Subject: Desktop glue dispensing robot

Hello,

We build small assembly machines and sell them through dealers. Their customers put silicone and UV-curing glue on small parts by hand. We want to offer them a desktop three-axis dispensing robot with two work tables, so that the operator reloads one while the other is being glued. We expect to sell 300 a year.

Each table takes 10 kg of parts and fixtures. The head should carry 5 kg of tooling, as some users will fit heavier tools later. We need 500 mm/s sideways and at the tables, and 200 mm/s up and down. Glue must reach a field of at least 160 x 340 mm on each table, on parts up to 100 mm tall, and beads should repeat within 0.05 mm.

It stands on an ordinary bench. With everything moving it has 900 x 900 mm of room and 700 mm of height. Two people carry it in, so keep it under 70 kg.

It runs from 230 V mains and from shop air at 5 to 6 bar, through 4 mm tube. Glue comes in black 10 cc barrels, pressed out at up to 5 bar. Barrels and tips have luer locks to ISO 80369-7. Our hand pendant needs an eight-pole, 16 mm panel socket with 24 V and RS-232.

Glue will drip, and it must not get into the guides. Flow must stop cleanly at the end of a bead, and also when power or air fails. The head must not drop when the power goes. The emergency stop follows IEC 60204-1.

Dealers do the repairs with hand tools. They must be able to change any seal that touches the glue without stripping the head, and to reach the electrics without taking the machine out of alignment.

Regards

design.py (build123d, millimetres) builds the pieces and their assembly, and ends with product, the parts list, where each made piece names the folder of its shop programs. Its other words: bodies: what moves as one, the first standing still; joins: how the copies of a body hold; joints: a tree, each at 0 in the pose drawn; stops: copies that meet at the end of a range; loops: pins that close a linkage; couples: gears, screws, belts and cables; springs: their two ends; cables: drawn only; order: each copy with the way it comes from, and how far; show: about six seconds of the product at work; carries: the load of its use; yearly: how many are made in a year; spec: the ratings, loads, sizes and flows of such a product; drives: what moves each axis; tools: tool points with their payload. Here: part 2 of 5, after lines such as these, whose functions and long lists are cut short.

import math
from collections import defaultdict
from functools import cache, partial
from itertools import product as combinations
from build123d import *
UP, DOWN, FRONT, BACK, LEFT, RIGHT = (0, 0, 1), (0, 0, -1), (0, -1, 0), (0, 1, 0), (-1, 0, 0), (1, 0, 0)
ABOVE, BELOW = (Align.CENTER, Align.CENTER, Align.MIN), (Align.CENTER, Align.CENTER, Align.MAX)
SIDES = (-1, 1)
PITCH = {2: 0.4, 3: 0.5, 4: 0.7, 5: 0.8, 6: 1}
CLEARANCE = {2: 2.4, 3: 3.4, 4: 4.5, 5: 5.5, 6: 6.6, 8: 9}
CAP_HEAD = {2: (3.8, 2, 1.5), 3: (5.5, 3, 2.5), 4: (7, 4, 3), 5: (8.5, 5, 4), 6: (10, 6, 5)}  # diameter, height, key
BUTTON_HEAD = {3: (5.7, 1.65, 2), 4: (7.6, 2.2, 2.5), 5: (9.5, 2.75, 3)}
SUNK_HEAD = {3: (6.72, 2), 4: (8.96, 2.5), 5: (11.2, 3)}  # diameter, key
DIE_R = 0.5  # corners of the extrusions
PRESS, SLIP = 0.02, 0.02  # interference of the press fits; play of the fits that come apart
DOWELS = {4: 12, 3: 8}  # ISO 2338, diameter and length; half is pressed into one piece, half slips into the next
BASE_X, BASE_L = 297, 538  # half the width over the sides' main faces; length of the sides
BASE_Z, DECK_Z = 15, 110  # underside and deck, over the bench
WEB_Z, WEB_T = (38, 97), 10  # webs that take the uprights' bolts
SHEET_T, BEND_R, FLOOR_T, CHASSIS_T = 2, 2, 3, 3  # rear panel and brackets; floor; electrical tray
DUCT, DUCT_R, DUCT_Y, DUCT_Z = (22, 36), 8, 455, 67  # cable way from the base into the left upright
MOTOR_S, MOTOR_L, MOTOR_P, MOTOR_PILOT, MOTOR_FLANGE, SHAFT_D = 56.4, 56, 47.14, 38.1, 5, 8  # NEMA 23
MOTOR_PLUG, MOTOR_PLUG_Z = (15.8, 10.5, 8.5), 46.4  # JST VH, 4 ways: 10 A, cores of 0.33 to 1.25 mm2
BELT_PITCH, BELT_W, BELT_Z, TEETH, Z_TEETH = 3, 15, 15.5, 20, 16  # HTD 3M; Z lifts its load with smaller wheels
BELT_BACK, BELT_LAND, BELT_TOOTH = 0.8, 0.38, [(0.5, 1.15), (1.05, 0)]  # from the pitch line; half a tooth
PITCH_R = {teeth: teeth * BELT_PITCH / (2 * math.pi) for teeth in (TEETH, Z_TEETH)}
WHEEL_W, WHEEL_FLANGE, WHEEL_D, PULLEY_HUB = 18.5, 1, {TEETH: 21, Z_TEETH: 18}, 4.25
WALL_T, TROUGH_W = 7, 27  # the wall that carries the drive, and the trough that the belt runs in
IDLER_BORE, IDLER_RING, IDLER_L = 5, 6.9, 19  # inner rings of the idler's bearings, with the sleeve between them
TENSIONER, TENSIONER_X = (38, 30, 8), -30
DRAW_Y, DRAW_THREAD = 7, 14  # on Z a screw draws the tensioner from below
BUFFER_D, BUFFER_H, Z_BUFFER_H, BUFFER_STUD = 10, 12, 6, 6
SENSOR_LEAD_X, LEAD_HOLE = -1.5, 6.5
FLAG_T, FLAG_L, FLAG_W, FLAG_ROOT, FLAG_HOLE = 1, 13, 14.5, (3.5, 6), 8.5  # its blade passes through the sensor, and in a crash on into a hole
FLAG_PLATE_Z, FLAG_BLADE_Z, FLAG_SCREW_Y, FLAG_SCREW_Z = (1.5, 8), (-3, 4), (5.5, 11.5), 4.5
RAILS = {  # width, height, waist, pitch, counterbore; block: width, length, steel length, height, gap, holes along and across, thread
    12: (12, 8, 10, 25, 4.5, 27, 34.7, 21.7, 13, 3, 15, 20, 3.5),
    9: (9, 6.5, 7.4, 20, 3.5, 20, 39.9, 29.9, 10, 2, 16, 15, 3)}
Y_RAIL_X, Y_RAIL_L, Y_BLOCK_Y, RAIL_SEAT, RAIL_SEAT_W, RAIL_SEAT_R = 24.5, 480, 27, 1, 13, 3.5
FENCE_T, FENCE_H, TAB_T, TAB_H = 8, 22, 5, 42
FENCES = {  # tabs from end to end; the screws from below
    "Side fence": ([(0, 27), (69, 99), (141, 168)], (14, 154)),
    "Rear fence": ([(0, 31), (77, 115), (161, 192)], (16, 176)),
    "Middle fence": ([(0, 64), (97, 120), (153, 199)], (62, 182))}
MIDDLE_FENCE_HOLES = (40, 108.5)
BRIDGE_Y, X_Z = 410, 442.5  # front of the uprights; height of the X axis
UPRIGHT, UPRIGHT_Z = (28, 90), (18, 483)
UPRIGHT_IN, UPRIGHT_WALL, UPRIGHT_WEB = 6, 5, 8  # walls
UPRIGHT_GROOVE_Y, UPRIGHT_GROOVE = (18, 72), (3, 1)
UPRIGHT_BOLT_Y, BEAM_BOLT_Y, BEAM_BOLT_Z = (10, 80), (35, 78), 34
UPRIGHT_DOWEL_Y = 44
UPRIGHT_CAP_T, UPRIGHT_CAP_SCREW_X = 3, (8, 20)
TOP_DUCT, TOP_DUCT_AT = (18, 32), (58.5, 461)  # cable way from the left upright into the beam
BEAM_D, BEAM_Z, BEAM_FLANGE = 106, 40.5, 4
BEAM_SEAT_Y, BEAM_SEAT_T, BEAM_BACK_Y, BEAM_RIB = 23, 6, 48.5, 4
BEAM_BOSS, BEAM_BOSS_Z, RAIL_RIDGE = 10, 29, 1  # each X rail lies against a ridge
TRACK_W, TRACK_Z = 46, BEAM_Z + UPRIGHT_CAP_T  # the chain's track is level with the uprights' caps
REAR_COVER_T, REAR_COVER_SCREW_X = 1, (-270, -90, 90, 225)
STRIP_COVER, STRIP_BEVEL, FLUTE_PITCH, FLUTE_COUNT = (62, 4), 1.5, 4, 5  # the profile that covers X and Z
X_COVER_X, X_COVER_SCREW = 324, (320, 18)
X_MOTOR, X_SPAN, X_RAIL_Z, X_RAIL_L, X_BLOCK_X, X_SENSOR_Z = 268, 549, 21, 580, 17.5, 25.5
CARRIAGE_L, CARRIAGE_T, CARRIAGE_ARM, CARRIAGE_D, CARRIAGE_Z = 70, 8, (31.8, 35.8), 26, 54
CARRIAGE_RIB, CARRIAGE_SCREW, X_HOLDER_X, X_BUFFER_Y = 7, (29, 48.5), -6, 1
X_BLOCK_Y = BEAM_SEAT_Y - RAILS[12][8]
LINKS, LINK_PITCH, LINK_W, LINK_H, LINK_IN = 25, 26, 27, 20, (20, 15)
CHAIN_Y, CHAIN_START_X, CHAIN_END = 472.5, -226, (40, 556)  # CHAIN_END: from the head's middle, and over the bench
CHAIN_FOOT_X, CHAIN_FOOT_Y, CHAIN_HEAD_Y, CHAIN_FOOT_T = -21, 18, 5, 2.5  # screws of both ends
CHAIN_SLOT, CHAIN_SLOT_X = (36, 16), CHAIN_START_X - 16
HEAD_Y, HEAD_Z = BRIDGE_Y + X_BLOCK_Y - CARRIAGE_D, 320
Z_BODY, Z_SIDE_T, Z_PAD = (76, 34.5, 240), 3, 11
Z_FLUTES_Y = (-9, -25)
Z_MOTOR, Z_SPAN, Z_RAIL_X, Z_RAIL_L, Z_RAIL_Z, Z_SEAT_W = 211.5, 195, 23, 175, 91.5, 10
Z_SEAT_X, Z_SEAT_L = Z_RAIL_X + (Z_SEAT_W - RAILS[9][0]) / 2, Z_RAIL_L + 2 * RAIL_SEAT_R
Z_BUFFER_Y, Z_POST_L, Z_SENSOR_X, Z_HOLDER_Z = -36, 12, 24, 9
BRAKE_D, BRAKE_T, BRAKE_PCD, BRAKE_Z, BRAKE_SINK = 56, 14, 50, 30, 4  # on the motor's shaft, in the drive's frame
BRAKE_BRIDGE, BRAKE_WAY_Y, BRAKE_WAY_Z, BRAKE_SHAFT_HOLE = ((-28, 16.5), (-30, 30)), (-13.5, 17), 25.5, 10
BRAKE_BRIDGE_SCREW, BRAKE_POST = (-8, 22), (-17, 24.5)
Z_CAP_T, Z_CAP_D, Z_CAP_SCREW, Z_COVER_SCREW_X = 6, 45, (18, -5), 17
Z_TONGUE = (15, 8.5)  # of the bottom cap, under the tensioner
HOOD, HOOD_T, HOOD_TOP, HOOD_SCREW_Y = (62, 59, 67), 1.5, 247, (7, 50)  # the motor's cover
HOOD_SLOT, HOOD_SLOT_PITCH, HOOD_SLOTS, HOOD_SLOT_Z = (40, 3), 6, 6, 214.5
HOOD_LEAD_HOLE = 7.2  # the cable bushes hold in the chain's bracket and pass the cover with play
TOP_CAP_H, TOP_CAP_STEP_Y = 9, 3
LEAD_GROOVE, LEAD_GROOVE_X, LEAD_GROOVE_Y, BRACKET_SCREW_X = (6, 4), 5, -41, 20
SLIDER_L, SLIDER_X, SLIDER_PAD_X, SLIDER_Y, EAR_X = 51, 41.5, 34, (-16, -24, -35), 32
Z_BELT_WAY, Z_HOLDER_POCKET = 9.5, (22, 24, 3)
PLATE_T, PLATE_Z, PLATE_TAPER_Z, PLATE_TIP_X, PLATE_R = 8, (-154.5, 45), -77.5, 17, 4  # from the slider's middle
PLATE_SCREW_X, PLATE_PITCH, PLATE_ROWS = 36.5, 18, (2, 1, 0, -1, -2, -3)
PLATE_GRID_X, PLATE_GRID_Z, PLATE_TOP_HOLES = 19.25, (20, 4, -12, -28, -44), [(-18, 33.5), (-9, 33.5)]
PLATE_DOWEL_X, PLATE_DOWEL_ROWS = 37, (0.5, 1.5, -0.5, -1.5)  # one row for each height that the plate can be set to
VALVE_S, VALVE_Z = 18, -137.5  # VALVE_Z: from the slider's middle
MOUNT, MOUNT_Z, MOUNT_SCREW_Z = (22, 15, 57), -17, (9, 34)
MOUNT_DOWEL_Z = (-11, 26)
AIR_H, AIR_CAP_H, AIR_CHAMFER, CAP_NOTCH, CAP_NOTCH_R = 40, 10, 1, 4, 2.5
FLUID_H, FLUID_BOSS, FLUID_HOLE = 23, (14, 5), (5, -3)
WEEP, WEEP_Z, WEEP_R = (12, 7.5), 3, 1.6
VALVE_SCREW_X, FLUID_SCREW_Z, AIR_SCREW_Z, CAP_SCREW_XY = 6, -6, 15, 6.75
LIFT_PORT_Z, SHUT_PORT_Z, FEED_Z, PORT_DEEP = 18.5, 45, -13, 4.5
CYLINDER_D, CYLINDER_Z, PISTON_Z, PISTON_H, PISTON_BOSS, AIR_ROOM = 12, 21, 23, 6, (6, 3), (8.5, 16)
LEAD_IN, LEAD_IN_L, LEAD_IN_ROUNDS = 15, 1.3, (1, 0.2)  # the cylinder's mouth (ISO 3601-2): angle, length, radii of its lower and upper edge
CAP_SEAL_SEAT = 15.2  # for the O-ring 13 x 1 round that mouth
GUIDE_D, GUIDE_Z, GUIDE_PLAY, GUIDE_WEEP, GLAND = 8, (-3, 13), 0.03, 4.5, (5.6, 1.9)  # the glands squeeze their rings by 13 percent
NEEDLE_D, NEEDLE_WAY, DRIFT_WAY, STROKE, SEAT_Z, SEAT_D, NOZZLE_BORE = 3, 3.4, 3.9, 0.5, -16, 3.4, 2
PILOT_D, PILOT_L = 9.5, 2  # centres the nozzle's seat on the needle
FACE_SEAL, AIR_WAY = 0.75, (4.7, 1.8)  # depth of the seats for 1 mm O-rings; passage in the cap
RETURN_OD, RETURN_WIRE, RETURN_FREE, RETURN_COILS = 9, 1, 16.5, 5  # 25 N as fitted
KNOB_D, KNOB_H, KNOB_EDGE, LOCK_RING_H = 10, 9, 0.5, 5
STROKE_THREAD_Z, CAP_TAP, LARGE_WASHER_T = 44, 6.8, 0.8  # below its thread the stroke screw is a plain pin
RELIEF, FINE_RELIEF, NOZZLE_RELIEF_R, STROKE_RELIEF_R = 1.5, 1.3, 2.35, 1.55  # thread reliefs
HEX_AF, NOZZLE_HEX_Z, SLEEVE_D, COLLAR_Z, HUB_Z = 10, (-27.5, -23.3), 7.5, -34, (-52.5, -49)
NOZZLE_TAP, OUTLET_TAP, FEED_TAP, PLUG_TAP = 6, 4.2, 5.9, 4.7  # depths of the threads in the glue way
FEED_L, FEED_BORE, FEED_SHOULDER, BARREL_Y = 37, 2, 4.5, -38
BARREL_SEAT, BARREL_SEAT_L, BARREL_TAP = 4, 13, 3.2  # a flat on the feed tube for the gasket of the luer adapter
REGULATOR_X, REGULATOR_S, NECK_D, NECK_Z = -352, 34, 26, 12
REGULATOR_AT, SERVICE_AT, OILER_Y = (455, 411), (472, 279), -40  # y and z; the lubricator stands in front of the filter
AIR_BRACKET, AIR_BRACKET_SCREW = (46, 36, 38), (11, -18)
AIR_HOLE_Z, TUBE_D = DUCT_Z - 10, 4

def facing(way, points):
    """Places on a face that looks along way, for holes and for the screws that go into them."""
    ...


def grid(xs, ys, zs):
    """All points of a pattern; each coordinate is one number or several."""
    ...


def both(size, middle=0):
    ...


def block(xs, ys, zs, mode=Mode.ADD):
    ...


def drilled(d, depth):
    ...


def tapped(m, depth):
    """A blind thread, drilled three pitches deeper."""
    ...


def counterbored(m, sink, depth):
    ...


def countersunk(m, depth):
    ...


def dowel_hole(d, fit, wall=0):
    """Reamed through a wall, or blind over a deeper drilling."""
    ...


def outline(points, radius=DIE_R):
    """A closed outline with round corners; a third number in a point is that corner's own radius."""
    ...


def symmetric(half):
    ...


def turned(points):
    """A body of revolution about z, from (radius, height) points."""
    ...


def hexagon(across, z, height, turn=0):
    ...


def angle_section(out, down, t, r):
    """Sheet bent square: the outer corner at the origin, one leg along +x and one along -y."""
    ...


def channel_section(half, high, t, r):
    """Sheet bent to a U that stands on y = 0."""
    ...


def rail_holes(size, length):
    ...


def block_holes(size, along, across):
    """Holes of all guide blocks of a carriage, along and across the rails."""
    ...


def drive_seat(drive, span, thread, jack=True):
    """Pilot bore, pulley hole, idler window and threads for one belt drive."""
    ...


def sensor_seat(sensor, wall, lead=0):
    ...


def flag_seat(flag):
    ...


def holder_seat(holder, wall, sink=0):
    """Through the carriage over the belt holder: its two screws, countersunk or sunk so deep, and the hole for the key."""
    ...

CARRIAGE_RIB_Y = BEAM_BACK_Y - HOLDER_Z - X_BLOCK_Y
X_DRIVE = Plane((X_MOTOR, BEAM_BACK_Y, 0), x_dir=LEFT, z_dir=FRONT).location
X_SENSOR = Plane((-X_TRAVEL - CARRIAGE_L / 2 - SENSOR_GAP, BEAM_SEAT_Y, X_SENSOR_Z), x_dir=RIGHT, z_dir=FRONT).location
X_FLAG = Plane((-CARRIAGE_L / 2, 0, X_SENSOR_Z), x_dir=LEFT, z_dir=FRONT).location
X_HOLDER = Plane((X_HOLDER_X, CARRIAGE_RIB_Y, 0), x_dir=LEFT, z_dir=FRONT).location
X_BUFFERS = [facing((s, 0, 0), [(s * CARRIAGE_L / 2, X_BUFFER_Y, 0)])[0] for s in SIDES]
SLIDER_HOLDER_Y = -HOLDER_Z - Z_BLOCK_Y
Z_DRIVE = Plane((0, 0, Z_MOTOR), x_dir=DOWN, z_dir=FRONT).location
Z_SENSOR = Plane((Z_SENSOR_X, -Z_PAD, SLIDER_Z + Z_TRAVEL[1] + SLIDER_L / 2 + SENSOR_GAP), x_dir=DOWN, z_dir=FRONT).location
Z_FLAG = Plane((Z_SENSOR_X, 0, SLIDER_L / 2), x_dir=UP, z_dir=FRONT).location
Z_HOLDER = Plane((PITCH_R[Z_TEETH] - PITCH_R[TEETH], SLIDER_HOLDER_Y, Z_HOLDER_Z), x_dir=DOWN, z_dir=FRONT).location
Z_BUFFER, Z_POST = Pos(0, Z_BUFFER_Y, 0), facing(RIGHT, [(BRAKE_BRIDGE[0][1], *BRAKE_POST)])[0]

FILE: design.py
def fence(name, top_holes=()):
    tabs, screws = FENCES[name]
    with BuildPart() as wall:
        block((0, tabs[-1][1]), (0, FENCE_T), (0, FENCE_H))
        for tab in tabs:
            block(tab, (0, TAB_T), (FENCE_H, TAB_H))
        with Locations(facing(DOWN, grid(screws, FENCE_T / 2, 0))):
            tapped(4, 10)
        for x in top_holes:
            with Locations((x, TAB_T / 2, TAB_H)):
                tapped(3, 6)
    return wall.part


@cache
def make_side_fence():
    return fence("Side fence")


@cache
def make_rear_fence():
    return fence("Rear fence")


@cache
def make_middle_fence():
    return fence("Middle fence", MIDDLE_FENCE_HOLES)


# ================================================================ Bridge
def upright_section():
    (width, depth), (front_web, rear_web) = UPRIGHT, UPRIGHT_GROOVE_Y
    with BuildSketch() as section:
        RectangleRounded(width, depth, 1.5, align=Align.MIN)
        for low, high in ((UPRIGHT_WALL, front_web - UPRIGHT_WEB / 2), (front_web + UPRIGHT_WEB / 2, rear_web - UPRIGHT_WEB / 2), (rear_web + UPRIGHT_WEB / 2, depth - UPRIGHT_WALL)):
            with Locations((UPRIGHT_IN, low)):
                RectangleRounded(width - UPRIGHT_IN - UPRIGHT_WALL, high - low, 1.5, align=Align.MIN, mode=Mode.SUBTRACT)
        with Locations(grid((0, width), UPRIGHT_GROOVE_Y, 0)):
            RectangleRounded(2 * UPRIGHT_GROOVE[1], UPRIGHT_GROOVE[0], DIE_R, mode=Mode.SUBTRACT)
    return section.sketch


UPRIGHT_CAP_SCREWS = grid(UPRIGHT_CAP_SCREW_X, UPRIGHT_GROOVE_Y, 0)
UPRIGHT_BOLTS = {6: grid(UPRIGHT[0], UPRIGHT_BOLT_Y, WEB_Z), 5: grid(UPRIGHT[0], BEAM_BOLT_Y, both(BEAM_BOLT_Z, X_Z))}  # into the base and into the beam


@cache
def make_upright_right():
    width = UPRIGHT[0]
    with BuildPart() as upright:
        with BuildSketch(Plane.XY.offset(UPRIGHT_Z[0])):
            add(upright_section())
        extrude(amount=UPRIGHT_Z[1] - UPRIGHT_Z[0])
        for m, points in UPRIGHT_BOLTS.items():
            with Locations(facing(RIGHT, points)):
                counterbored(m, width - UPRIGHT_IN, width)
        with Locations(facing(LEFT, grid(0, UPRIGHT_DOWEL_Y, (*WEB_Z, *both(BEAM_BOLT_Z, X_Z))))):
            dowel_hole(4, SLIP, UPRIGHT_IN)
        with Locations(facing(FRONT, grid(X_COVER_SCREW[0] - BASE_X, 0, both(X_COVER_SCREW[1], X_Z)))):
            tapped(3, UPRIGHT_WALL)
        with Locations((0, 0, UPRIGHT_Z[1])):
            with Locations(UPRIGHT_CAP_SCREWS):
                tapped(3, 6)
    return upright.part


def make_upright_left():
    with BuildPart() as upright:
        add(mirror(make_upright_right(), Plane.YZ, mode=Mode.PRIVATE))
        with BuildSketch(Plane.YZ):
            with Locations((DUCT_Y - BRIDGE_Y, DUCT_Z)):
                RectangleRounded(*DUCT, DUCT_R)
            with Locations(TOP_DUCT_AT):
                RectangleRounded(*TOP_DUCT, DUCT_R)
        extrude(amount=-UPRIGHT_IN, mode=Mode.SUBTRACT)
        with Locations(facing(RIGHT, [(0, X_BLOCK_Y - sum(FLAG_BLADE_Z) / 2, X_Z + X_SENSOR_Z)])):
            drilled(FLAG_HOLE, 2 * UPRIGHT_IN)
        with Locations(facing(LEFT, [(-UPRIGHT[0], DUCT_Y - BRIDGE_Y, AIR_HOLE_Z)])):
            drilled(LEAD_HOLE, UPRIGHT_WALL)
        for y, z in (REGULATOR_AT, SERVICE_AT):
            with Locations(facing(LEFT, grid(-UPRIGHT[0], both(AIR_BRACKET_SCREW[0], y - BRIDGE_Y), z + AIR_BRACKET_SCREW[1]))):
                tapped(4, 7.5)
    return upright.part


@cache
def make_upright_cap():
    with BuildPart() as cap:
        with BuildSketch():
            RectangleRounded(*UPRIGHT, 1.5, align=Align.MIN)
        extrude(amount=-UPRIGHT_CAP_T)
        with Locations(UPRIGHT_CAP_SCREWS):
            countersunk(3, UPRIGHT_CAP_T)
    return cap.part


def beam_section():
    inner, web, trough = BEAM_Z - BEAM_FLANGE, BEAM_BACK_Y - WALL_T, TROUGH_W / 2
    boss, lip = both(BEAM_BOSS / 2, BEAM_BOLT_Y[1]), BEAM_D - BEAM_BOSS + 3
    ridge, edge = BEAM_SEAT_Y - RAIL_RIDGE, X_RAIL_Z - RAILS[12][0] / 2
    half = [(web, trough), (ridge, trough), (ridge, edge, 0), (BEAM_SEAT_Y, edge, 0), (BEAM_SEAT_Y, inner), (0, inner), (0, BEAM_Z, 1.5), (BEAM_D, BEAM_Z), (BEAM_D, BEAM_BOSS_Z), (lip, BEAM_BOSS_Z, 1),
            (lip, inner, 1), (boss[1], inner, 1), (boss[1], BEAM_BOSS_Z, 1), (boss[0], BEAM_BOSS_Z, 1), (boss[0], inner, 1), (BEAM_BACK_Y, inner, 2)]
    with BuildSketch() as section:
        add(outline(half + [(y, -z, *r) for y, z, *r in reversed(half)]))
        with Locations((CHAIN_Y - BRIDGE_Y, BEAM_Z)):
            RectangleRounded(TRACK_W, 2 * (TRACK_Z - BEAM_Z), DIE_R)
        with Locations(grid((BEAM_SEAT_Y + BEAM_SEAT_T + web) / 2, both((trough + BEAM_RIB + BEAM_BOSS_Z) / 2), 0)):
            RectangleRounded(web - BEAM_SEAT_Y - BEAM_SEAT_T, BEAM_BOSS_Z - trough - BEAM_RIB, 1, mode=Mode.SUBTRACT)
        with Locations(grid((BEAM_BOLT_Y[0] - 17, BEAM_BOLT_Y[1] + 12), both(BEAM_Z + 0.6), 0)):
            Circle(1, mode=Mode.SUBTRACT)
    return section.sketch


CHAIN_FOOT_SCREWS = grid(CHAIN_FOOT_X, both(CHAIN_FOOT_Y), 0)
REAR_COVER_SCREWS = grid(REAR_COVER_SCREW_X, BEAM_D, both(BEAM_BOLT_Z))


def make_beam():
    with BuildPart() as beam:
        with BuildSketch(Plane.YZ):
            add(beam_section())
        extrude(amount=BASE_X, both=True)
        drive_seat(X_DRIVE, X_SPAN, WALL_T)
        sensor_seat(X_SENSOR, BEAM_SEAT_T + 2 * PITCH[3], BEAM_BACK_Y - BEAM_SEAT_Y)
        with Locations(facing(FRONT, grid(rail_holes(12, X_RAIL_L), BEAM_SEAT_Y, both(X_RAIL_Z)))):
            drilled(3, BEAM_SEAT_T)
        for s in SIDES:
            with Locations(facing((s, 0, 0), grid(s * BASE_X, BEAM_BOLT_Y, both(BEAM_BOLT_Z)))):
                tapped(5, 12)
            with Locations(facing((s, 0, 0), grid(s * BASE_X, UPRIGHT_DOWEL_Y, both(BEAM_BOLT_Z)))):
                dowel_hole(4, -PRESS)
        with Locations(facing(BACK, REAR_COVER_SCREWS)):
            tapped(3, 5.5)
        with BuildSketch(Plane.XY.offset(TRACK_Z)):  # the cables rise into the chain
            with Locations((CHAIN_SLOT_X, CHAIN_Y - BRIDGE_Y)):
                SlotOverall(*CHAIN_SLOT)
        extrude(amount=BEAM_Z - BEAM_FLANGE - TRACK_Z, mode=Mode.SUBTRACT)
        with Locations((CHAIN_START_X, CHAIN_Y - BRIDGE_Y, TRACK_Z)):
            with Locations(CHAIN_FOOT_SCREWS):
                tapped(3, 7)
    return beam.part


def make_beam_rear_cover():
    back = BEAM_D + REAR_COVER_T
    with BuildPart() as cover:
        with BuildSketch(Plane((0, back, 0), x_dir=RIGHT, z_dir=DOWN)):
            add(channel_section(BASE_X + REAR_COVER_T + 1, back - UPRIGHT[1] - 1, REAR_COVER_T, REAR_COVER_T))
        extrude(amount=BEAM_Z, both=True)
        with Locations(facing(FRONT, REAR_COVER_SCREWS)):
            drilled(CLEARANCE[3], REAR_COVER_T)
    return cover.part


def strip_cover_section():
    """The fluted face looks along +y."""
    half, thick = STRIP_COVER[0] / 2, STRIP_COVER[1]
    with BuildSketch() as section:
        add(outline(symmetric([(half, 0), (half, thick - STRIP_BEVEL, 1), (half - 2 * STRIP_BEVEL, thick, 2)])))
        with Locations((0, thick + 0.6)):
            with GridLocations(FLUTE_PITCH, 0, FLUTE_COUNT, 1):
                Circle(1, mode=Mode.SUBTRACT)
    return section.sketch


X_COVER_SCREWS = grid(both(X_COVER_SCREW[0]), -STRIP_COVER[1], both(X_COVER_SCREW[1]))


def make_x_cover():
    with BuildPart() as cover:
        with BuildSketch(Plane(origin=(0, 0, 0), x_dir=UP, z_dir=RIGHT)):
            add(strip_cover_section())
        extrude(amount=X_COVER_X, both=True)
        with Locations(facing(FRONT, X_COVER_SCREWS)):
            countersunk(3, STRIP_COVER[1])
    return cover.part


CARRIAGE_BLOCK_X, CARRIAGE_BLOCK_Z = block_holes(12, both(X_BLOCK_X), X_RAIL_Z)
CARRIAGE_SCREWS = grid(both(CARRIAGE_SCREW[0]), CARRIAGE_T - CARRIAGE_D, both(CARRIAGE_SCREW[1]))


def make_x_carriage():
    """Its arms reach through the slots above and below the cover."""
    inner, outer = CARRIAGE_ARM
    half = [(CARRIAGE_RIB_Y, CARRIAGE_RIB), (0, CARRIAGE_RIB), (0, outer), (CARRIAGE_T - CARRIAGE_D, outer), (CARRIAGE_T - CARRIAGE_D, CARRIAGE_Z),
            (-CARRIAGE_D, CARRIAGE_Z), (-CARRIAGE_D, inner), (-CARRIAGE_T, inner)]
    with BuildPart() as carriage:
        with BuildSketch(Plane.YZ):
            Polygon(*half, *[(y, -z) for y, z in reversed(half)], align=None)
        extrude(amount=CARRIAGE_L / 2, both=True)
        with Locations(facing(FRONT, grid(CARRIAGE_BLOCK_X, -CARRIAGE_D, CARRIAGE_BLOCK_Z))):
            counterbored(3, CARRIAGE_D - 5, CARRIAGE_D)
        holder_seat(X_HOLDER, CARRIAGE_T + CARRIAGE_RIB_Y, 3.5)
        with Locations(facing(BACK, CARRIAGE_SCREWS)):
            drilled(CLEARANCE[5], CARRIAGE_T)
        with Locations(facing(FRONT, grid(0, -CARRIAGE_D, both(CARRIAGE_SCREW[1])))):
            dowel_hole(4, SLIP, CARRIAGE_T)
        with Locations(X_BUFFERS):
            tapped(4, BUFFER_STUD + 1.5)
        flag_seat(X_FLAG)
    return carriage.part


@cache
def make_air_bracket():
    """Built from the regulator's middle; the upright lies at +x."""
    reach, width, drop = AIR_BRACKET
    wall = -BASE_X - UPRIGHT[0] - REGULATOR_X
    with BuildPart() as bracket:
        with BuildSketch(Plane((wall, 0, NECK_Z + SHEET_T), x_dir=LEFT, z_dir=BACK)):
            add(angle_section(reach, drop, SHEET_T, BEND_R))
        extrude(amount=width / 2, both=True)
        with Locations((0, 0, NECK_Z + SHEET_T)):
            drilled(NECK_D + 0.5, SHEET_T)
        with Locations(facing(RIGHT, grid(wall, both(AIR_BRACKET_SCREW[0]), AIR_BRACKET_SCREW[1]))):
            drilled(CLEARANCE[4], SHEET_T)
    return bracket.part


# ================================================================ Z unit
def z_body_section():
    half, depth = Z_BODY[0] / 2, Z_BODY[1]
    with BuildSketch() as section:
        add(outline(symmetric([(half, 0, 1.5), (half, -depth, 1), (half - Z_SIDE_T, -depth, 1), (half - Z_SIDE_T, -Z_PAD), (TROUGH_W / 2, -Z_PAD), (TROUGH_W / 2, -WALL_T)])))
        with Locations(grid(both(half + 1.3), Z_FLUTES_Y, 0)):
            Circle(2, mode=Mode.SUBTRACT)
    return section.sketch


Z_CAP_SCREWS = grid(both(Z_CAP_SCREW[0]), Z_CAP_SCREW[1], 0)
HEAD_DOWELS = facing(BACK, grid(0, 0, both(CARRIAGE_SCREW[1], X_Z - HEAD_Z)))
BRAKE_BRIDGE_SCREWS = grid(BRAKE_BRIDGE_SCREW[0], both(BRAKE_BRIDGE_SCREW[1]), 0)
BRAKE_SCREWS = PolarLocations(BRAKE_PCD / 2, 3, 180).locations


def make_z_body():
    with BuildPart() as body:
        with BuildSketch():
            add(z_body_section())
        extrude(amount=Z_BODY[2])
        with BuildSketch(Plane.XZ.offset(Z_PAD)):  # seats; each rail lies against the inner shoulder
            with Locations(grid(both(Z_SEAT_X), Z_RAIL_Z, 0)):
                RectangleRounded(Z_SEAT_W, Z_SEAT_L, RAIL_SEAT_R)
        extrude(amount=-RAIL_SEAT, mode=Mode.SUBTRACT)
        drive_seat(Z_DRIVE, Z_SPAN, Z_PAD, jack=False)
        sensor_seat(Z_SENSOR, 6)
        with Locations(facing(FRONT, grid(both(Z_RAIL_X), -Z_PAD, [Z_RAIL_Z + z for z in rail_holes(9, Z_RAIL_L)]))):
            drilled(3, Z_PAD)
        with Locations(Z_DRIVE * Pos(0, 0, Z_PAD)):
            with Locations(BRAKE_BRIDGE_SCREWS):
                drilled(4, Z_PAD)
        with Locations(facing(BACK, grid(both(CARRIAGE_SCREW[0]), 0, both(CARRIAGE_SCREW[1], X_Z - HEAD_Z)))):
            drilled(5, Z_PAD)
        with Locations(HEAD_DOWELS):
            dowel_hole(4, -PRESS, WALL_T)
        with Locations(facing(DOWN, Z_CAP_SCREWS), [Pos(0, 0, Z_BODY[2]) * Pos(p) for p in Z_CAP_SCREWS]):
            tapped(4, 8)
    return body.part


def make_brake_bridge():
    """Built in the drive's frame. It spans the pulley and carries the brake and the upper buffer; its countersunk screws centre it on the shaft."""
    with BuildPart() as bridge:
        block(*BRAKE_BRIDGE, (Z_PAD, BRAKE_Z))
        block(BRAKE_BRIDGE[0], BRAKE_WAY_Y, (Z_PAD, BRAKE_WAY_Z), Mode.SUBTRACT)
        with Locations((0, 0, BRAKE_Z)):
            drilled(BRAKE_SHAFT_HOLE, BRAKE_Z - BRAKE_WAY_Z)
            with Locations(BRAKE_BRIDGE_SCREWS):
                countersunk(4, BRAKE_Z - Z_PAD)
            with Locations(BRAKE_SCREWS):
                tapped(3, 6)
        with Locations(Z_POST):
            tapped(4, BUFFER_STUD + 1.5)
    return bridge.part


DRAW_SCREW = facing(DOWN, [(DRAW_Y, TENSIONER[2] / 2, 0)])


def make_z_bottom_cap():
    half, (tongue_x, tongue_y) = Z_BODY[0] / 2, Z_TONGUE
    with BuildPart() as cap:
        with BuildSketch():
            add(outline(symmetric([(half, -Z_CAP_D), (half, 0), (tongue_x, 0), (tongue_x, tongue_y)]), 1.5))
        extrude(amount=Z_CAP_T)
        with Locations(facing(DOWN, Z_CAP_SCREWS)):
            countersunk(4, Z_CAP_T)
        with Locations(DRAW_SCREW):
            drilled(CLEARANCE[4], Z_CAP_T)
        with Locations((0, Z_BUFFER_Y, Z_CAP_T)):
            drilled(4, Z_CAP_T)
        with Locations(facing(FRONT, grid(both(Z_COVER_SCREW_X), -Z_CAP_D, Z_CAP_T / 2))):
            tapped(3, 7)
    return cap.part


HOOD_IN_X, HOOD_IN_Y, HOOD_SCREW_Z = HOOD[0] / 2 - HOOD_T, HOOD[1] - HOOD_T, 3.5


def make_z_top_cap():
    """It runs back over the motor and carries the motor's cover and the chain."""
    with BuildPart() as cap:
        with BuildSketch():
            add(outline(symmetric([(Z_BODY[0] / 2, -Z_CAP_D), (Z_BODY[0] / 2, 0), (HOOD_IN_X, 0, 3), (HOOD_IN_X, HOOD_IN_Y)]), 1.5))
        extrude(amount=TOP_CAP_H)
        block(both(Z_BODY[0]), (-Z_CAP_D, TOP_CAP_STEP_Y), (Z_CAP_T, TOP_CAP_H), Mode.SUBTRACT)
        with BuildSketch():  # the leads of brake and sensor pass over the motor
            with Locations(grid(both(LEAD_GROOVE_X), HOOD_IN_Y, 0)):
                SlotOverall(2 * (HOOD_IN_Y - LEAD_GROOVE_Y), LEAD_GROOVE[0], rotation=90)
        extrude(amount=LEAD_GROOVE[1], mode=Mode.SUBTRACT)
        with Locations((0, 0, Z_CAP_T)):
            with Locations(Z_CAP_SCREWS):
                countersunk(4, Z_CAP_T)
        with Locations(facing(FRONT, grid(both(Z_COVER_SCREW_X), -Z_CAP_D, Z_CAP_T / 2))):
            tapped(3, 7)
        for s in SIDES:
            with Locations(facing((s, 0, 0), grid(s * HOOD_IN_X, HOOD_SCREW_Y, HOOD_SCREW_Z))):
                tapped(3, 6)
        with Locations(facing(BACK, grid(both(BRACKET_SCREW_X), HOOD_IN_Y, HOOD_SCREW_Z))):
            tapped(3, 8)
    return cap.part


Z_COVER_Z = (-Z_CAP_T - 1, Z_BODY[2] + Z_CAP_T + 1)
Z_COVER_SCREWS = grid(both(Z_COVER_SCREW_X), -STRIP_COVER[1], (-Z_CAP_T / 2, Z_BODY[2] + Z_CAP_T / 2))


def make_z_cover():
    with BuildPart() as cover:
        with BuildSketch(Plane((0, 0, Z_COVER_Z[1]), x_dir=RIGHT, z_dir=DOWN)):
            add(strip_cover_section())
        extrude(amount=Z_COVER_Z[1] - Z_COVER_Z[0])
        with Locations(facing(FRONT, Z_COVER_SCREWS)):
            countersunk(3, STRIP_COVER[1])
    return cover.part


LEAD_EXITS = grid(both(LEAD_GROOVE_X), HOOD[1], LEAD_GROOVE[1] / 2)


def make_motor_cover():
    """Built from the top cap's origin."""
    top = HOOD_TOP - Z_BODY[2]
    with BuildPart() as cover:
        with BuildSketch(Plane((0, HOOD[1], top), x_dir=RIGHT, z_dir=DOWN)):
            add(channel_section(HOOD[0] / 2, HOOD[1] - 3, HOOD_T, HOOD_T))
        extrude(amount=HOOD[2])
        with BuildSketch(Plane.YZ):
            with Locations((HOOD_SLOT[0] / 2 + 7, HOOD_SLOT_Z - Z_BODY[2])):
                with GridLocations(0, HOOD_SLOT_PITCH, 1, HOOD_SLOTS):
                    RectangleRounded(*HOOD_SLOT, 1)
        extrude(amount=HOOD[0], both=True, mode=Mode.SUBTRACT)
        with BuildSketch(Plane.YZ):  # notch for the plug
            with Locations((0, HOOD_SLOT_Z - Z_BODY[2] - HOOD_SLOT_PITCH / 2)):
                RectangleRounded(2 * MOTOR_PLUG_Z + MOTOR_PLUG[2] + 2, 4 * HOOD_SLOT_PITCH + HOOD_SLOT[1], 2)
        extrude(amount=-HOOD[0], mode=Mode.SUBTRACT)
        for s in SIDES:
            with Locations(facing((s, 0, 0), grid(s * HOOD[0] / 2, HOOD_SCREW_Y, HOOD_SCREW_Z))):
                drilled(CLEARANCE[3], HOOD_T)
        with Locations(facing(BACK, grid(both(BRACKET_SCREW_X), HOOD[1], HOOD_SCREW_Z))):
            drilled(CLEARANCE[3], HOOD_T)
        with Locations(facing(BACK, LEAD_EXITS)):
            drilled(HOOD_LEAD_HOLE, HOOD_T)
    return cover.part


CHAIN_SHELF = (CHAIN_END[0], CHAIN_Y - HEAD_Y, CHAIN_END[1] - LINK_H / 2 - HEAD_Z - Z_BODY[2])  # under the chain's moving pivot


def make_chain_bracket():
    """Built from the top cap's origin."""
    x, y, z = CHAIN_SHELF
    left, right = -BRACKET_SCREW_X - 7, x + CHAIN_FOOT_X + 7
    with BuildPart() as bracket:
        with BuildSketch(Plane((right, HOOD[1], z - SHEET_T), x_dir=BACK, z_dir=LEFT)):
            add(angle_section(y + LINK_W / 2 - HOOD[1], TOP_CAP_H - z + SHEET_T, SHEET_T, BEND_R))
        extrude(amount=right - left)
        with Locations(facing(FRONT, grid(both(BRACKET_SCREW_X), HOOD[1], HOOD_SCREW_Z))):
            drilled(CLEARANCE[3], SHEET_T)
        with Locations(facing(FRONT, LEAD_EXITS)):
            drilled(LEAD_HOLE, SHEET_T)
        with Locations(grid(x + CHAIN_FOOT_X, both(CHAIN_HEAD_Y, y), z)):
            drilled(CLEARANCE[3], SHEET_T)
    return bracket.part


SLIDER_BLOCK_Z, SLIDER_BLOCK_X = block_holes(9, [0], Z_RAIL_X)
PLATE_DOWELS = grid(both(PLATE_DOWEL_X), 0, PLATE_DOWEL_ROWS[0] * PLATE_PITCH)


def make_z_slider():
    """Its ears pass both edges of the cover."""
    pad, face, ear = SLIDER_Y
    half = [(Z_BELT_WAY, SLIDER_HOLDER_Y), (Z_BELT_WAY, 0), (SLIDER_PAD_X, 0), (SLIDER_PAD_X, pad), (SLIDER_X, pad), (SLIDER_X, ear), (EAR_X, ear), (EAR_X, face)]
    with BuildPart() as slider:
        with BuildSketch():
            add(outline(symmetric(half), 0))
        extrude(amount=SLIDER_L / 2, both=True)
        with BuildSketch(Plane.XZ):
            with Locations((0, Z_HOLDER_Z)):
                RectangleRounded(*Z_HOLDER_POCKET)
        extrude(amount=-SLIDER_HOLDER_Y, mode=Mode.SUBTRACT)
        with Locations(facing(FRONT, grid(SLIDER_BLOCK_X, ear, SLIDER_BLOCK_Z))):
            counterbored(3, -ear - 9.5, -ear)
        holder_seat(Z_HOLDER, SLIDER_HOLDER_Y - face, 6)
        with Locations((0, ear, 0)):
            with Locations(facing(FRONT, grid(both(PLATE_SCREW_X), 0, both(PLATE_PITCH)))):
                tapped(4, 10)
            with Locations(facing(FRONT, PLATE_DOWELS)):
                dowel_hole(3, -PRESS)
        flag_seat(Z_FLAG)
    return slider.part


def make_tool_plate():
    with BuildPart() as plate:
        with BuildSketch(Plane.XZ):
            add(outline(symmetric([(PLATE_TIP_X, PLATE_Z[0], 2), (SLIDER_X, PLATE_TAPER_Z), (SLIDER_X, PLATE_Z[1])]), PLATE_R))
        extrude(amount=PLATE_T)
        with Locations(facing(FRONT, grid(both(PLATE_SCREW_X), -PLATE_T, [row * PLATE_PITCH for row in PLATE_ROWS]))):
            counterbored(4, 4.5, PLATE_T)
        with Locations(facing(FRONT, grid(both(PLATE_GRID_X), -PLATE_T, PLATE_GRID_Z) + [(x, -PLATE_T, z) for x, z in PLATE_TOP_HOLES])):
            drilled(4, PLATE_T)
        with Locations(facing(FRONT, grid(0, -PLATE_T, [VALVE_Z + z for z in MOUNT_SCREW_Z]))):
            drilled(CLEARANCE[4], PLATE_T)
        with Locations(facing(FRONT, grid(0, -PLATE_T, [VALVE_Z + z for z in MOUNT_DOWEL_Z]))):
            dowel_hole(3, SLIP, PLATE_T)
        with Locations(facing(BACK, grid(both(PLATE_DOWEL_X), 0, [row * PLATE_PITCH for row in PLATE_DOWEL_ROWS]))):
            dowel_hole(3, SLIP)
    return plate.part


# ================================================================ Needle valve
MOUNT_BACK = VALVE_S / 2 + MOUNT[1]
AIR_CAP_SCREWS = grid(both(CAP_SCREW_XY), both(CAP_SCREW_XY), 0)
MOUNT_DOWELS = facing(BACK, grid(0, MOUNT_BACK, MOUNT_DOWEL_Z))

MOUTH_R, MOUTH_Z = CYLINDER_D / 2 + LEAD_IN_L * math.tan(math.radians(LEAD_IN)), AIR_H - FACE_SEAL


def make_valve_mount():
    with BuildPart() as mount:
        block(both(MOUNT[0] / 2), (VALVE_S / 2, MOUNT_BACK), (MOUNT_Z, MOUNT_Z + MOUNT[2]))
        with Locations(facing(BACK, grid(both(VALVE_SCREW_X), MOUNT_BACK, AIR_SCREW_Z))):
            counterbored(3, 3, MOUNT[1])
        with Locations(facing(BACK, grid(both(VALVE_SCREW_X), MOUNT_BACK, FLUID_SCREW_Z))):
            drilled(3, MOUNT[1])
        with Locations(facing(BACK, grid(0, MOUNT_BACK, MOUNT_SCREW_Z))):
            tapped(4, 10)
        with Locations(MOUNT_DOWELS):
            dowel_hole(3, -PRESS)
    return mount.part


def make_air_body():
    with BuildPart() as body:
        Box(VALVE_S, VALVE_S, AIR_H, align=ABOVE)
        chamfer(body.edges().filter_by(Axis.Z), AIR_CHAMFER)
        for plane in (Plane.XZ, Plane.YZ):  # a leak drains here and reaches neither air nor glue
            with BuildSketch(plane):
                with Locations((0, WEEP_Z + WEEP[1] / 2)):
                    RectangleRounded(*WEEP, WEEP_R)
            extrude(amount=VALVE_S / 2, both=True, mode=Mode.SUBTRACT)
        with Locations((0, 0, AIR_H)):
            drilled(CAP_SEAL_SEAT, FACE_SEAL)
            drilled(CYLINDER_D, AIR_H - CYLINDER_Z)
            drilled(AIR_ROOM[0], AIR_H - AIR_ROOM[1])
            drilled(DRIFT_WAY, AIR_H - WEEP_Z)
            with Locations(AIR_CAP_SCREWS):
                tapped(2, 7)
        with Locations((0, 0, MOUTH_Z)):  # the piston's ring, greased, slides in over a cone with round edges
            Cone(CYLINDER_D / 2, MOUTH_R, LEAD_IN_L, align=BELOW, mode=Mode.SUBTRACT)
        for rim, radius in zip(((CYLINDER_D / 2, 0, MOUTH_Z - LEAD_IN_L), (MOUTH_R, 0, MOUTH_Z)), LEAD_IN_ROUNDS):
            fillet(body.edges().filter_by(GeomType.CIRCLE).sort_by_distance(rim)[0], radius)
        with Locations(Rot(180, 0, 0)):
            drilled(GUIDE_D, GUIDE_Z[1])
            drilled(GLAND[0], GUIDE_Z[1] + GLAND[1])
        with Locations(facing(RIGHT, [(VALVE_S / 2, 0, LIFT_PORT_Z)])):
            tapped(5, PORT_DEEP)
        with Locations(facing(BACK, grid(both(VALVE_SCREW_X), VALVE_S / 2, AIR_SCREW_Z))):
            tapped(3, 5)
    return body.part


NOTCH_REACH = VALVE_S / 2 - CAP_SCREW_XY + CAP_NOTCH_R


def make_air_cap():
    with BuildPart() as cap:
        Box(VALVE_S, VALVE_S, AIR_CAP_H, align=BELOW)
        chamfer(cap.edges().filter_by(Axis.Z), AIR_CHAMFER)
        with BuildSketch():  # the screws' heads lie in notches at the corners
            with Locations(grid(both(VALVE_S / 2), both(VALVE_S / 2), 0)):
                RectangleRounded(2 * NOTCH_REACH, 2 * NOTCH_REACH, CAP_NOTCH_R)
        extrude(amount=-CAP_NOTCH, mode=Mode.SUBTRACT)
        drilled(4, CAP_TAP)
        drilled(4 - PITCH[4], AIR_CAP_H)
        with Locations(facing(DOWN, [(0, 0, -AIR_CAP_H)])):
            drilled(*GLAND)
        with Locations(AIR_CAP_SCREWS):
            drilled(CLEARANCE[2], AIR_CAP_H)
        with Locations(facing(RIGHT, [(VALVE_S / 2, 0, SHUT_PORT_Z - AIR_H - AIR_CAP_H)])):
            drilled(5, PORT_DEEP)
            drilled(5 - PITCH[5], PORT_DEEP + 1.5 * PITCH[5])
        with Locations(facing(DOWN, [(AIR_WAY[0], 0, -AIR_CAP_H)])):
            drilled(AIR_WAY[1], SHUT_PORT_Z - AIR_H)
    return cap.part


NOZZLE_Z = PILOT_L - FLUID_H  # the face that the nozzle seals on


def make_fluid_body():
    with BuildPart() as body:
        Box(VALVE_S, VALVE_S, FLUID_H - FLUID_BOSS[1], align=BELOW)
        Cylinder(FLUID_BOSS[0] / 2, FLUID_H, align=BELOW)
        drilled(GUIDE_D, -GUIDE_Z[0])
        drilled(GLAND[0], GLAND[1] - GUIDE_Z[0])
        drilled(NEEDLE_WAY, FLUID_H)
        with Locations(facing(DOWN, [(0, 0, -FLUID_H)])):
            drilled(PILOT_D, PILOT_L)
            drilled(8.2, PILOT_L + FACE_SEAL)
            drilled(6, PILOT_L + NOZZLE_TAP)
            drilled(6 - PITCH[6], FLUID_H + FEED_Z + 3)
        with Locations(facing(FRONT, [(0, -VALVE_S / 2, FEED_Z)])):
            tapped(5, FEED_TAP)
        with Locations(facing(FRONT, grid(both(VALVE_SCREW_X), -VALVE_S / 2, FLUID_SCREW_Z))):
            drilled(CLEARANCE[3], VALVE_S)
        with Locations(facing(RIGHT, [(VALVE_S / 2, *FLUID_HOLE)])):
            drilled(1.8, 2)
    return body.part


GUIDE_R, GUIDE_FOOT_R = (GUIDE_D + PRESS) / 2, (GUIDE_D - SLIP) / 2
GUIDE_OUTSIDE = [(GUIDE_FOOT_R - 0.3, GUIDE_Z[0]), (GUIDE_FOOT_R, GUIDE_Z[0] + 0.3), (GUIDE_FOOT_R, 0), (GUIDE_R, 0.5), (GUIDE_R, GUIDE_Z[1] - 0.5), (GUIDE_R - 0.3, GUIDE_Z[1])]


def make_needle_guide():
    """It lines up both bodies and closes both glands. With its two screws out the fluid body slides off the guide's foot, and the glue seal lies open;
    for the air seal, a drift pushes the guide out of the air body."""
    with BuildPart() as guide:
        with BuildSketch(Plane.XZ):
            Polygon((0, GUIDE_Z[0]), *GUIDE_OUTSIDE, (0, GUIDE_Z[1]), align=None)
        revolve()
        with Locations((0, 0, GUIDE_Z[1])):
            drilled(NEEDLE_D + GUIDE_PLAY, GUIDE_Z[1] - GUIDE_Z[0])
        with Locations(facing(FRONT, [(0, -GUIDE_R, WEEP_Z + WEEP[1] / 2)])):
            drilled(GUIDE_WEEP, GUIDE_D)
    return guide.part


PISTON_R, PISTON_GROOVE = CYLINDER_D / 2 - 0.05, (9.4, 2)
PISTON_TOP = PISTON_H + PISTON_BOSS[1]
PISTON_OUTSIDE = [(PISTON_R - 0.4, 0), (PISTON_R, 0.4), (PISTON_R, PISTON_H), (PISTON_BOSS[0] / 2, PISTON_H), (PISTON_BOSS[0] / 2, PISTON_TOP - 0.4), (PISTON_BOSS[0] / 2 - 0.4, PISTON_TOP)]


def make_piston():
    with BuildPart() as piston:
        with BuildSketch(Plane.XZ):
            Polygon((0, 0), *PISTON_OUTSIDE, (0, PISTON_TOP), align=None)
            with Locations((PISTON_GROOVE[0] / 2, PISTON_H / 2)):
                Rectangle(PISTON_R, PISTON_GROOVE[1], align=(Align.MIN, Align.CENTER), mode=Mode.SUBTRACT)
        revolve()
        with Locations((0, 0, PISTON_TOP)):
            drilled(NEEDLE_D - PRESS, PISTON_TOP)
    return piston.part


NEEDLE_Z = (SEAT_Z - SEAT_D / 2 + 0.5, PISTON_Z + PISTON_TOP)
NEEDLE_OUTSIDE = [(0.5, NEEDLE_Z[0]), (NEEDLE_D / 2, NEEDLE_Z[0] + NEEDLE_D / 2 - 0.5), (NEEDLE_D / 2, NEEDLE_Z[1] - 0.3), (NEEDLE_D / 2 - 0.3, NEEDLE_Z[1])]


def make_needle():
    with BuildPart() as needle:
        with BuildSketch(Plane.XZ):
            Polygon((0, NEEDLE_Z[0]), *NEEDLE_OUTSIDE, (0, NEEDLE_Z[1]), align=None)
        revolve()
    return needle.part


HEX_R = HEX_AF / math.sqrt(3)
PILOT_R = (PILOT_D - GUIDE_PLAY) / 2
NOZZLE_FOOT = [(HEX_AF / 2 - 0.2, NOZZLE_HEX_Z[0]), (HEX_R + 0.2, NOZZLE_HEX_Z[0] + 0.7)]
NOZZLE_TOP = [(HEX_R + 0.2, NOZZLE_HEX_Z[1] - 0.7), (PILOT_R, NOZZLE_HEX_Z[1]), (PILOT_R, NOZZLE_Z - 0.3), (PILOT_R - 0.3, NOZZLE_Z), (3, NOZZLE_Z), (3, SEAT_Z - 0.6), (2.4, SEAT_Z)]
NOZZLE_SEAT = [(SEAT_D / 2, SEAT_Z), (NOZZLE_BORE / 2, SEAT_Z - (SEAT_D - NOZZLE_BORE) / 2)]
OUTLET = facing(DOWN, [(0, 0, NOZZLE_HEX_Z[0])])[0]


def make_nozzle():
    with BuildPart() as nozzle:
        with BuildSketch(Plane.XZ):
            Polygon((NOZZLE_BORE / 2, NOZZLE_HEX_Z[0]), *NOZZLE_FOOT, *NOZZLE_TOP, *NOZZLE_SEAT, align=None)
            with Locations((NOZZLE_RELIEF_R, NOZZLE_Z)):
                Rectangle(1, RELIEF, align=Align.MIN, mode=Mode.SUBTRACT)
        revolve()
        add(hexagon(HEX_AF, NOZZLE_HEX_Z[0], SEAT_Z - NOZZLE_HEX_Z[0]), mode=Mode.INTERSECT)
        with Locations(OUTLET):  # takes the luer lock
            drilled(5, OUTLET_TAP)
            drilled(5 - PITCH[5], OUTLET_TAP + 1.5 * PITCH[5])
    return nozzle.part


FEED_THREAD, FEED_PORT = 5, -BARREL_Y - VALVE_S / 2
FEED_STUD = [(2, -FEED_THREAD), (2.5, 0.5 - FEED_THREAD), (2.5, FEED_SHOULDER), (HEX_AF / 2 - 0.2, FEED_SHOULDER), (HEX_R + 0.2, FEED_SHOULDER + 0.7)]
FEED_NOSE = [(HEX_R + 0.2, FEED_L - 3.7), (HEX_AF / 2 - 0.2, FEED_L - 3), (SLEEVE_D / 2, FEED_L - 3), (SLEEVE_D / 2, FEED_L - 0.2), (SLEEVE_D / 2 - 0.2, FEED_L)]


def make_feed_tube():
    """Along +z from the fluid body's face; the barrel stands on its +y flat. It is turned until that looks up, then locked by its nut."""
    with BuildPart() as tube:
        with BuildSketch(Plane.XZ):
            Polygon((FEED_BORE / 2, -FEED_THREAD), *FEED_STUD, *FEED_NOSE, (FEED_BORE / 2, FEED_L), align=None)
            with Locations((2, FEED_SHOULDER - FINE_RELIEF)):
                Rectangle(1, FINE_RELIEF, align=Align.MIN, mode=Mode.SUBTRACT)
        revolve()
        add(hexagon(HEX_AF, -FEED_THREAD, FEED_L + FEED_THREAD), mode=Mode.INTERSECT)
        block(both(HEX_R), (BARREL_SEAT, HEX_AF / 2), (FEED_L - BARREL_SEAT_L, FEED_L), Mode.SUBTRACT)
        with Locations((0, 0, FEED_L)):
            drilled(5, PLUG_TAP)
            drilled(5 - PITCH[5], PLUG_TAP + 1.5)
        with Locations(facing(BACK, [(0, BARREL_SEAT, FEED_PORT)])):
            drilled(5, BARREL_TAP)
            drilled(5 - PITCH[5], BARREL_TAP + 1.5 * PITCH[5])
    return tube.part


STROKE_TIP = NEEDLE_Z[1] + STROKE
KNOB_Z = AIR_H + AIR_CAP_H + LOCK_RING_H + 1
STROKE_PIN = [(NEEDLE_D / 2 - 0.3, STROKE_TIP), (NEEDLE_D / 2, STROKE_TIP + 0.8), (NEEDLE_D / 2, STROKE_THREAD_Z - 0.5)]
STROKE_SHANK = [(2, STROKE_THREAD_Z), (2, KNOB_Z), (KNOB_D / 2 - KNOB_EDGE, KNOB_Z), (KNOB_D / 2, KNOB_Z + KNOB_EDGE)]
STROKE_TOP = [(KNOB_D / 2, KNOB_Z + KNOB_H - KNOB_EDGE), (KNOB_D / 2 - KNOB_EDGE, KNOB_Z + KNOB_H)]


def make_stroke_screw():
    with BuildPart() as screw:
        with BuildSketch(Plane.XZ):
            Polygon((0, STROKE_TIP), *STROKE_PIN, *STROKE_SHANK, *STROKE_TOP, (0, KNOB_Z + KNOB_H), align=None)
            with Locations((STROKE_RELIEF_R, KNOB_Z - FINE_RELIEF)):
                Rectangle(1, FINE_RELIEF, align=Align.MIN, mode=Mode.SUBTRACT)
        revolve()
    return screw.part


def make_lock_ring():
    with BuildPart() as ring:
        Cylinder(KNOB_D / 2, LOCK_RING_H, align=BELOW)
        chamfer(ring.edges().filter_by(GeomType.CIRCLE), KNOB_EDGE)
        drilled(4, LOCK_RING_H)
    return ring.part


RETURN_L = AIR_H - LARGE_WASHER_T - PISTON_Z - PISTON_H


def make_return_spring():
    with BuildPart() as spring:
        Cylinder(RETURN_OD / 2, RETURN_L, align=ABOVE)
        Cylinder(RETURN_OD / 2 - RETURN_WIRE, RETURN_L, align=ABOVE, mode=Mode.SUBTRACT)
    return spring.part


# ================================================================ Standard parts
def key_socket(across, top, depth):
    add(hexagon(across, top - depth, depth), mode=Mode.SUBTRACT)


def shank(m, length, top=0):
    return [(0, -length), (0.4 * m, -length), (m / 2, 0.1 * m - length), (m / 2, top)]


@cache
def make_cap_screw(m, length):
    d, high, key = CAP_HEAD[m]
    with BuildPart() as screw:
        add(turned([*shank(m, length), (d / 2, 0), (d / 2, 0.9 * high), (d / 2 - 0.1 * high, high), (0, high)]))
        key_socket(key, high, 0.55 * high)
    return screw.part


@cache
def make_button_screw(m, length):
    d, high, key = BUTTON_HEAD[m]
    with BuildPart() as screw:
        with BuildSketch(Plane.XZ):
            with BuildLine():
                Polyline((0.24 * d, high), (0, high), *shank(m, length), (d / 2, 0), (d / 2, 0.15 * high))
                RadiusArc((d / 2, 0.15 * high), (0.24 * d, high), -0.55 * d)
            make_face()
        revolve()
        key_socket(key, high, 0.65 * high)
    return screw.part


@cache
def make_sunk_screw(m, length):
    d, key = SUNK_HEAD[m]
    with BuildPart() as screw:
        add(turned([*shank(m, length, (m - d) / 2), (d / 2, 0), (0, 0)]))
        key_socket(key, 0, 0.4 * m)
    return screw.part


@cache
def make_set_screw(m, length):
    with BuildPart() as screw:
        add(turned([*shank(m, length), (0, 0)]))
        key_socket(m / 2, 0, 0.4 * length)
    return screw.part


def ring(outside, bore, high):
    with BuildPart() as part:
        Cylinder(outside / 2, high, align=ABOVE)
        Cylinder(bore / 2, high, align=ABOVE, mode=Mode.SUBTRACT)
    return part.part


def nut(across, bore, high, z=0):
    with BuildPart() as part:
        add(hexagon(across, z, high))
        with Locations((0, 0, z + high)):
            drilled(bore, high)
    return part.part


NUTS = {3: (5.5, 2.4), 4: (7, 3.2), 8: (13, 6.8)}  # across flats, height
WASHERS = {3: (7, 3.2, 0.5), 4: (9, 4.3, 0.8), 8: (16, 8.4, 1.6)}  # outside, bore, thickness
WASHER_T, LOCK_WASHER_T = WASHERS[4][2], 0.9
LUG_T, LUG_L, LUG_D, LUG_CRIMP = 0.8, 12, 3.2, 5  # DIN 46234, size 4-1


@cache
def make_washer(m):
    return ring(*WASHERS[m])


@cache
def make_large_washer():
    return ring(9, 3.2, LARGE_WASHER_T)


@cache
def make_lock_washer():
    return ring(7.6, 4.1, LOCK_WASHER_T)


@cache
def make_earth_lug():
    with BuildPart() as lug:
        with BuildSketch():
            Circle(4)
            Rectangle(LUG_L - LUG_CRIMP + 1, LUG_D - 1, align=(Align.MIN, Align.CENTER))
            Circle(4.3 / 2, mode=Mode.SUBTRACT)
        extrude(amount=LUG_T)
        with BuildSketch(Plane.YZ.offset(LUG_L)):
            with Locations((0, LUG_D / 2 + 0.1)):
                Circle(LUG_D / 2)
        extrude(amount=-LUG_CRIMP)
    return lug.part


@cache
def make_nut(m):
    return nut(NUTS[m][0], m, NUTS[m][1])


@cache
def make_dowel(d):
    r, end, length = d / 2, d / 10, DOWELS[d]
    return turned([(0, 0), (r - end, 0), (r, end), (r, length - end), (r - end, length), (0, length)])


@cache
def make_o_ring(bore, cord):
    with BuildPart() as seal:
        Torus((bore + cord) / 2, cord / 2)
    return seal.part


STANDOFF_STUD = 6


@cache
def make_standoff(m, length):
    with BuildPart() as post:
        add(hexagon(NUTS[m][0], 0, length))
        Cylinder(m / 2, STANDOFF_STUD, align=BELOW)
        with Locations((0, 0, length)):
            drilled(m, 2 * m)
    return post.part


FOOT_D, FOOT_SOLE, FOOT_EDGE, FOOT_PLATE, FOOT_STUD = 30, 25.2, 1.8, (28, 2), (8, 20)  # the rubber is bonded to a steel plate with an M8 stud


@cache
def make_foot():
    with BuildPart() as foot:
        Cone(FOOT_SOLE / 2, FOOT_D / 2, BASE_Z, align=BELOW)
        fillet(foot.edges().group_by(Axis.Z)[0], FOOT_EDGE)
        drilled(*FOOT_PLATE)
    return foot.part


@cache
def make_foot_stud():
    with BuildPart() as stud:
        Cylinder(FOOT_STUD[0] / 2, FOOT_STUD[1], align=ABOVE)
        chamfer(stud.edges().group_by(Axis.Z)[-1], 0.8)
        Cylinder(FOOT_PLATE[0] / 2, FOOT_PLATE[1], align=BELOW)
    return stud.part


# ================================================================ Bought units of the axes
def rail_section(size, play=0):
    width, high, waist = RAILS[size][:3]
    w, n = width / 2 + play, waist / 2 + play
    return outline(symmetric([(w, -play), (w, high * 0.45), (n, high * 0.58), (n, high * 0.68), (w, high * 0.8), (w, high * 0.95 + play), (w - high * 0.05, high + play)]), 0)


@cache
def make_rail(size, length):
    high, sink = RAILS[size][1], RAILS[size][4]
    with BuildPart() as rail:
        with BuildSketch(Plane.YZ):
            add(rail_section(size))
        extrude(amount=length / 2, both=True)
        with Locations(grid(rail_holes(size, length), 0, high)):
            drilled(3.5, high)
            drilled(6, sink)
    return rail.part


def guide_block_holes(size):
    return grid(both(RAILS[size][10] / 2), both(RAILS[size][11] / 2), RAILS[size][8])


@cache
def make_guide_block(size):
    width, length, steel, high, gap = RAILS[size][5:10]
    with BuildPart() as carriage:
        block(both(steel / 2), both(width / 2), (gap, high))
        block(both(length / 2), both(0.485 * width), (gap, high - 0.5))  # end caps and wipers
        with BuildSketch(Plane.YZ):
            add(rail_section(size, 0.15))
        extrude(amount=length / 2, both=True, mode=Mode.SUBTRACT)
        with Locations(guide_block_holes(size)):
            drilled(3, RAILS[size][12])
    return carriage.part


MOTOR_REAR, SHAFT, Z_SHAFT, SHAFT_FLAT = 14, (21, 15), (40, 37.5), 3.5  # length of a shaft and of its flat
MOTOR_SCREWS = grid(both(MOTOR_P / 2), both(MOTOR_P / 2), -MOTOR_FLANGE)
MOTOR_LEAD_END = (0, -MOTOR_S / 2 - MOTOR_PLUG[1], -MOTOR_PLUG_Z)


def motor_length(top, tall, corners=True):
    with BuildPart() as body:
        block(both(MOTOR_S / 2), both(MOTOR_S / 2), (top - tall, top))
        chamfer(body.edges().filter_by(Axis.Z), 4)
        if corners:  # room for the screws
            with Locations((0, 0, top)):
                with PolarLocations(MOTOR_P / math.sqrt(2), 4, 45):
                    drilled(9.6, tall)
                    Box(MOTOR_S, 9.6, tall, align=(Align.MIN, Align.CENTER, Align.MAX), mode=Mode.SUBTRACT)
    return body.part


@cache
def make_motor_caps():
    with BuildPart() as caps:
        add(motor_length(0, MOTOR_FLANGE, False))
        Cylinder(MOTOR_PILOT / 2, 1.6, align=ABOVE)
        with Locations((0, 0, 1.6)):
            drilled(SHAFT_D + 0.2, 5.6)
        with Locations(facing(DOWN, MOTOR_SCREWS)):
            drilled(5.1, MOTOR_FLANGE)
        add(motor_length(MOTOR_REAR - MOTOR_L, MOTOR_REAR))
    return caps.part


@cache
def make_motor_stator():
    return motor_length(-MOTOR_FLANGE, MOTOR_L - MOTOR_FLANGE - MOTOR_REAR)


@cache
def make_motor_plug():
    with BuildPart() as connector:
        with Locations(MOTOR_LEAD_END):
            Box(*MOTOR_PLUG, align=(Align.CENTER, Align.MIN, Align.CENTER))
    return connector.part


@cache
def make_motor_shaft(long, flat):
    with BuildPart() as shaft:
        add(turned([(0, -3.8), (SHAFT_D / 2, -3.8), (SHAFT_D / 2, long - 0.5), (SHAFT_D / 2 - 0.5, long), (0, long)]))
        block(both(SHAFT_D), (SHAFT_FLAT, SHAFT_D), (long - flat, long), Mode.SUBTRACT)
    return shaft.part


BRAKE_DISC, BRAKE_DISC_Z, BRAKE_HUB, BRAKE_HUB_Z = 41, (2, 5), 16, (0.5, 9.5)


def make_brake():
    with BuildPart() as brake:
        Cylinder(BRAKE_D / 2, BRAKE_T, align=ABOVE)
        with Locations((0, 0, BRAKE_DISC_Z[0] - 0.1)):
            Cylinder(BRAKE_DISC / 2 + 0.5, BRAKE_DISC_Z[1] - BRAKE_DISC_Z[0] + 0.2, align=ABOVE, mode=Mode.SUBTRACT)
        with Locations((0, 0, BRAKE_T)):
            drilled(BRAKE_HUB + 0.4, BRAKE_T)
            with Locations(BRAKE_SCREWS):
                drilled(CLEARANCE[3], BRAKE_T)
                drilled(6.5, BRAKE_SINK)
    return brake.part


def make_brake_disc():
    """Its hub slides on the shaft's flat."""
    r, hub, (low, high), (foot, top) = BRAKE_DISC / 2, BRAKE_HUB / 2, BRAKE_DISC_Z, BRAKE_HUB_Z
    with BuildPart() as disc:
        add(turned([(0, foot), (hub, foot), (hub, low), (r, low), (r, high), (hub, high), (hub, top), (0, top)]))
        with BuildSketch():
            Circle((SHAFT_D + SLIP) / 2)
            with Locations((0, SHAFT_FLAT + SLIP)):
                Rectangle(SHAFT_D, SHAFT_D, align=(Align.CENTER, Align.MIN), mode=Mode.SUBTRACT)
        extrude(amount=top, mode=Mode.SUBTRACT)
    return disc.part


def toothed_wheel(teeth, bore):
    tip, face = PITCH_R[teeth] - BELT_LAND, WHEEL_W / 2 - WHEEL_FLANGE
    with BuildPart() as wheel:
        with BuildSketch():
            Circle(tip)
            with PolarLocations(tip, teeth, 180 / teeth):
                SlotOverall(2 * 1.28, 2, mode=Mode.SUBTRACT)
        extrude(amount=face, both=True)
        with Locations(grid(0, 0, both(face + WHEEL_FLANGE / 2))):
            Cylinder(WHEEL_D[teeth] / 2, WHEEL_FLANGE)
        Cylinder(bore / 2, WHEEL_W, mode=Mode.SUBTRACT)
    return wheel.part


SET_SCREW_Z = {TEETH: 0, Z_TEETH: (WHEEL_FLANGE - WHEEL_W - PULLEY_HUB) / 2}  # the small pulley has it in a hub


@cache
def make_pulley(teeth):
    with BuildPart() as pulley:
        add(toothed_wheel(teeth, SHAFT_D))
        if SET_SCREW_Z[teeth]:
            add(Pos(0, 0, -WHEEL_W / 2 - PULLEY_HUB) * ring(WHEEL_D[teeth], SHAFT_D, PULLEY_HUB))
        with Locations(facing(BACK, [(0, WHEEL_D[teeth] / 2, SET_SCREW_Z[teeth])])):
            drilled(3, WHEEL_D[teeth] / 2)
    return pulley.part


@cache
def make_idler(teeth):
    return toothed_wheel(teeth, IDLER_RING + 0.1)


@cache
def make_idler_rings():
    return ring(IDLER_RING, IDLER_BORE, IDLER_L)
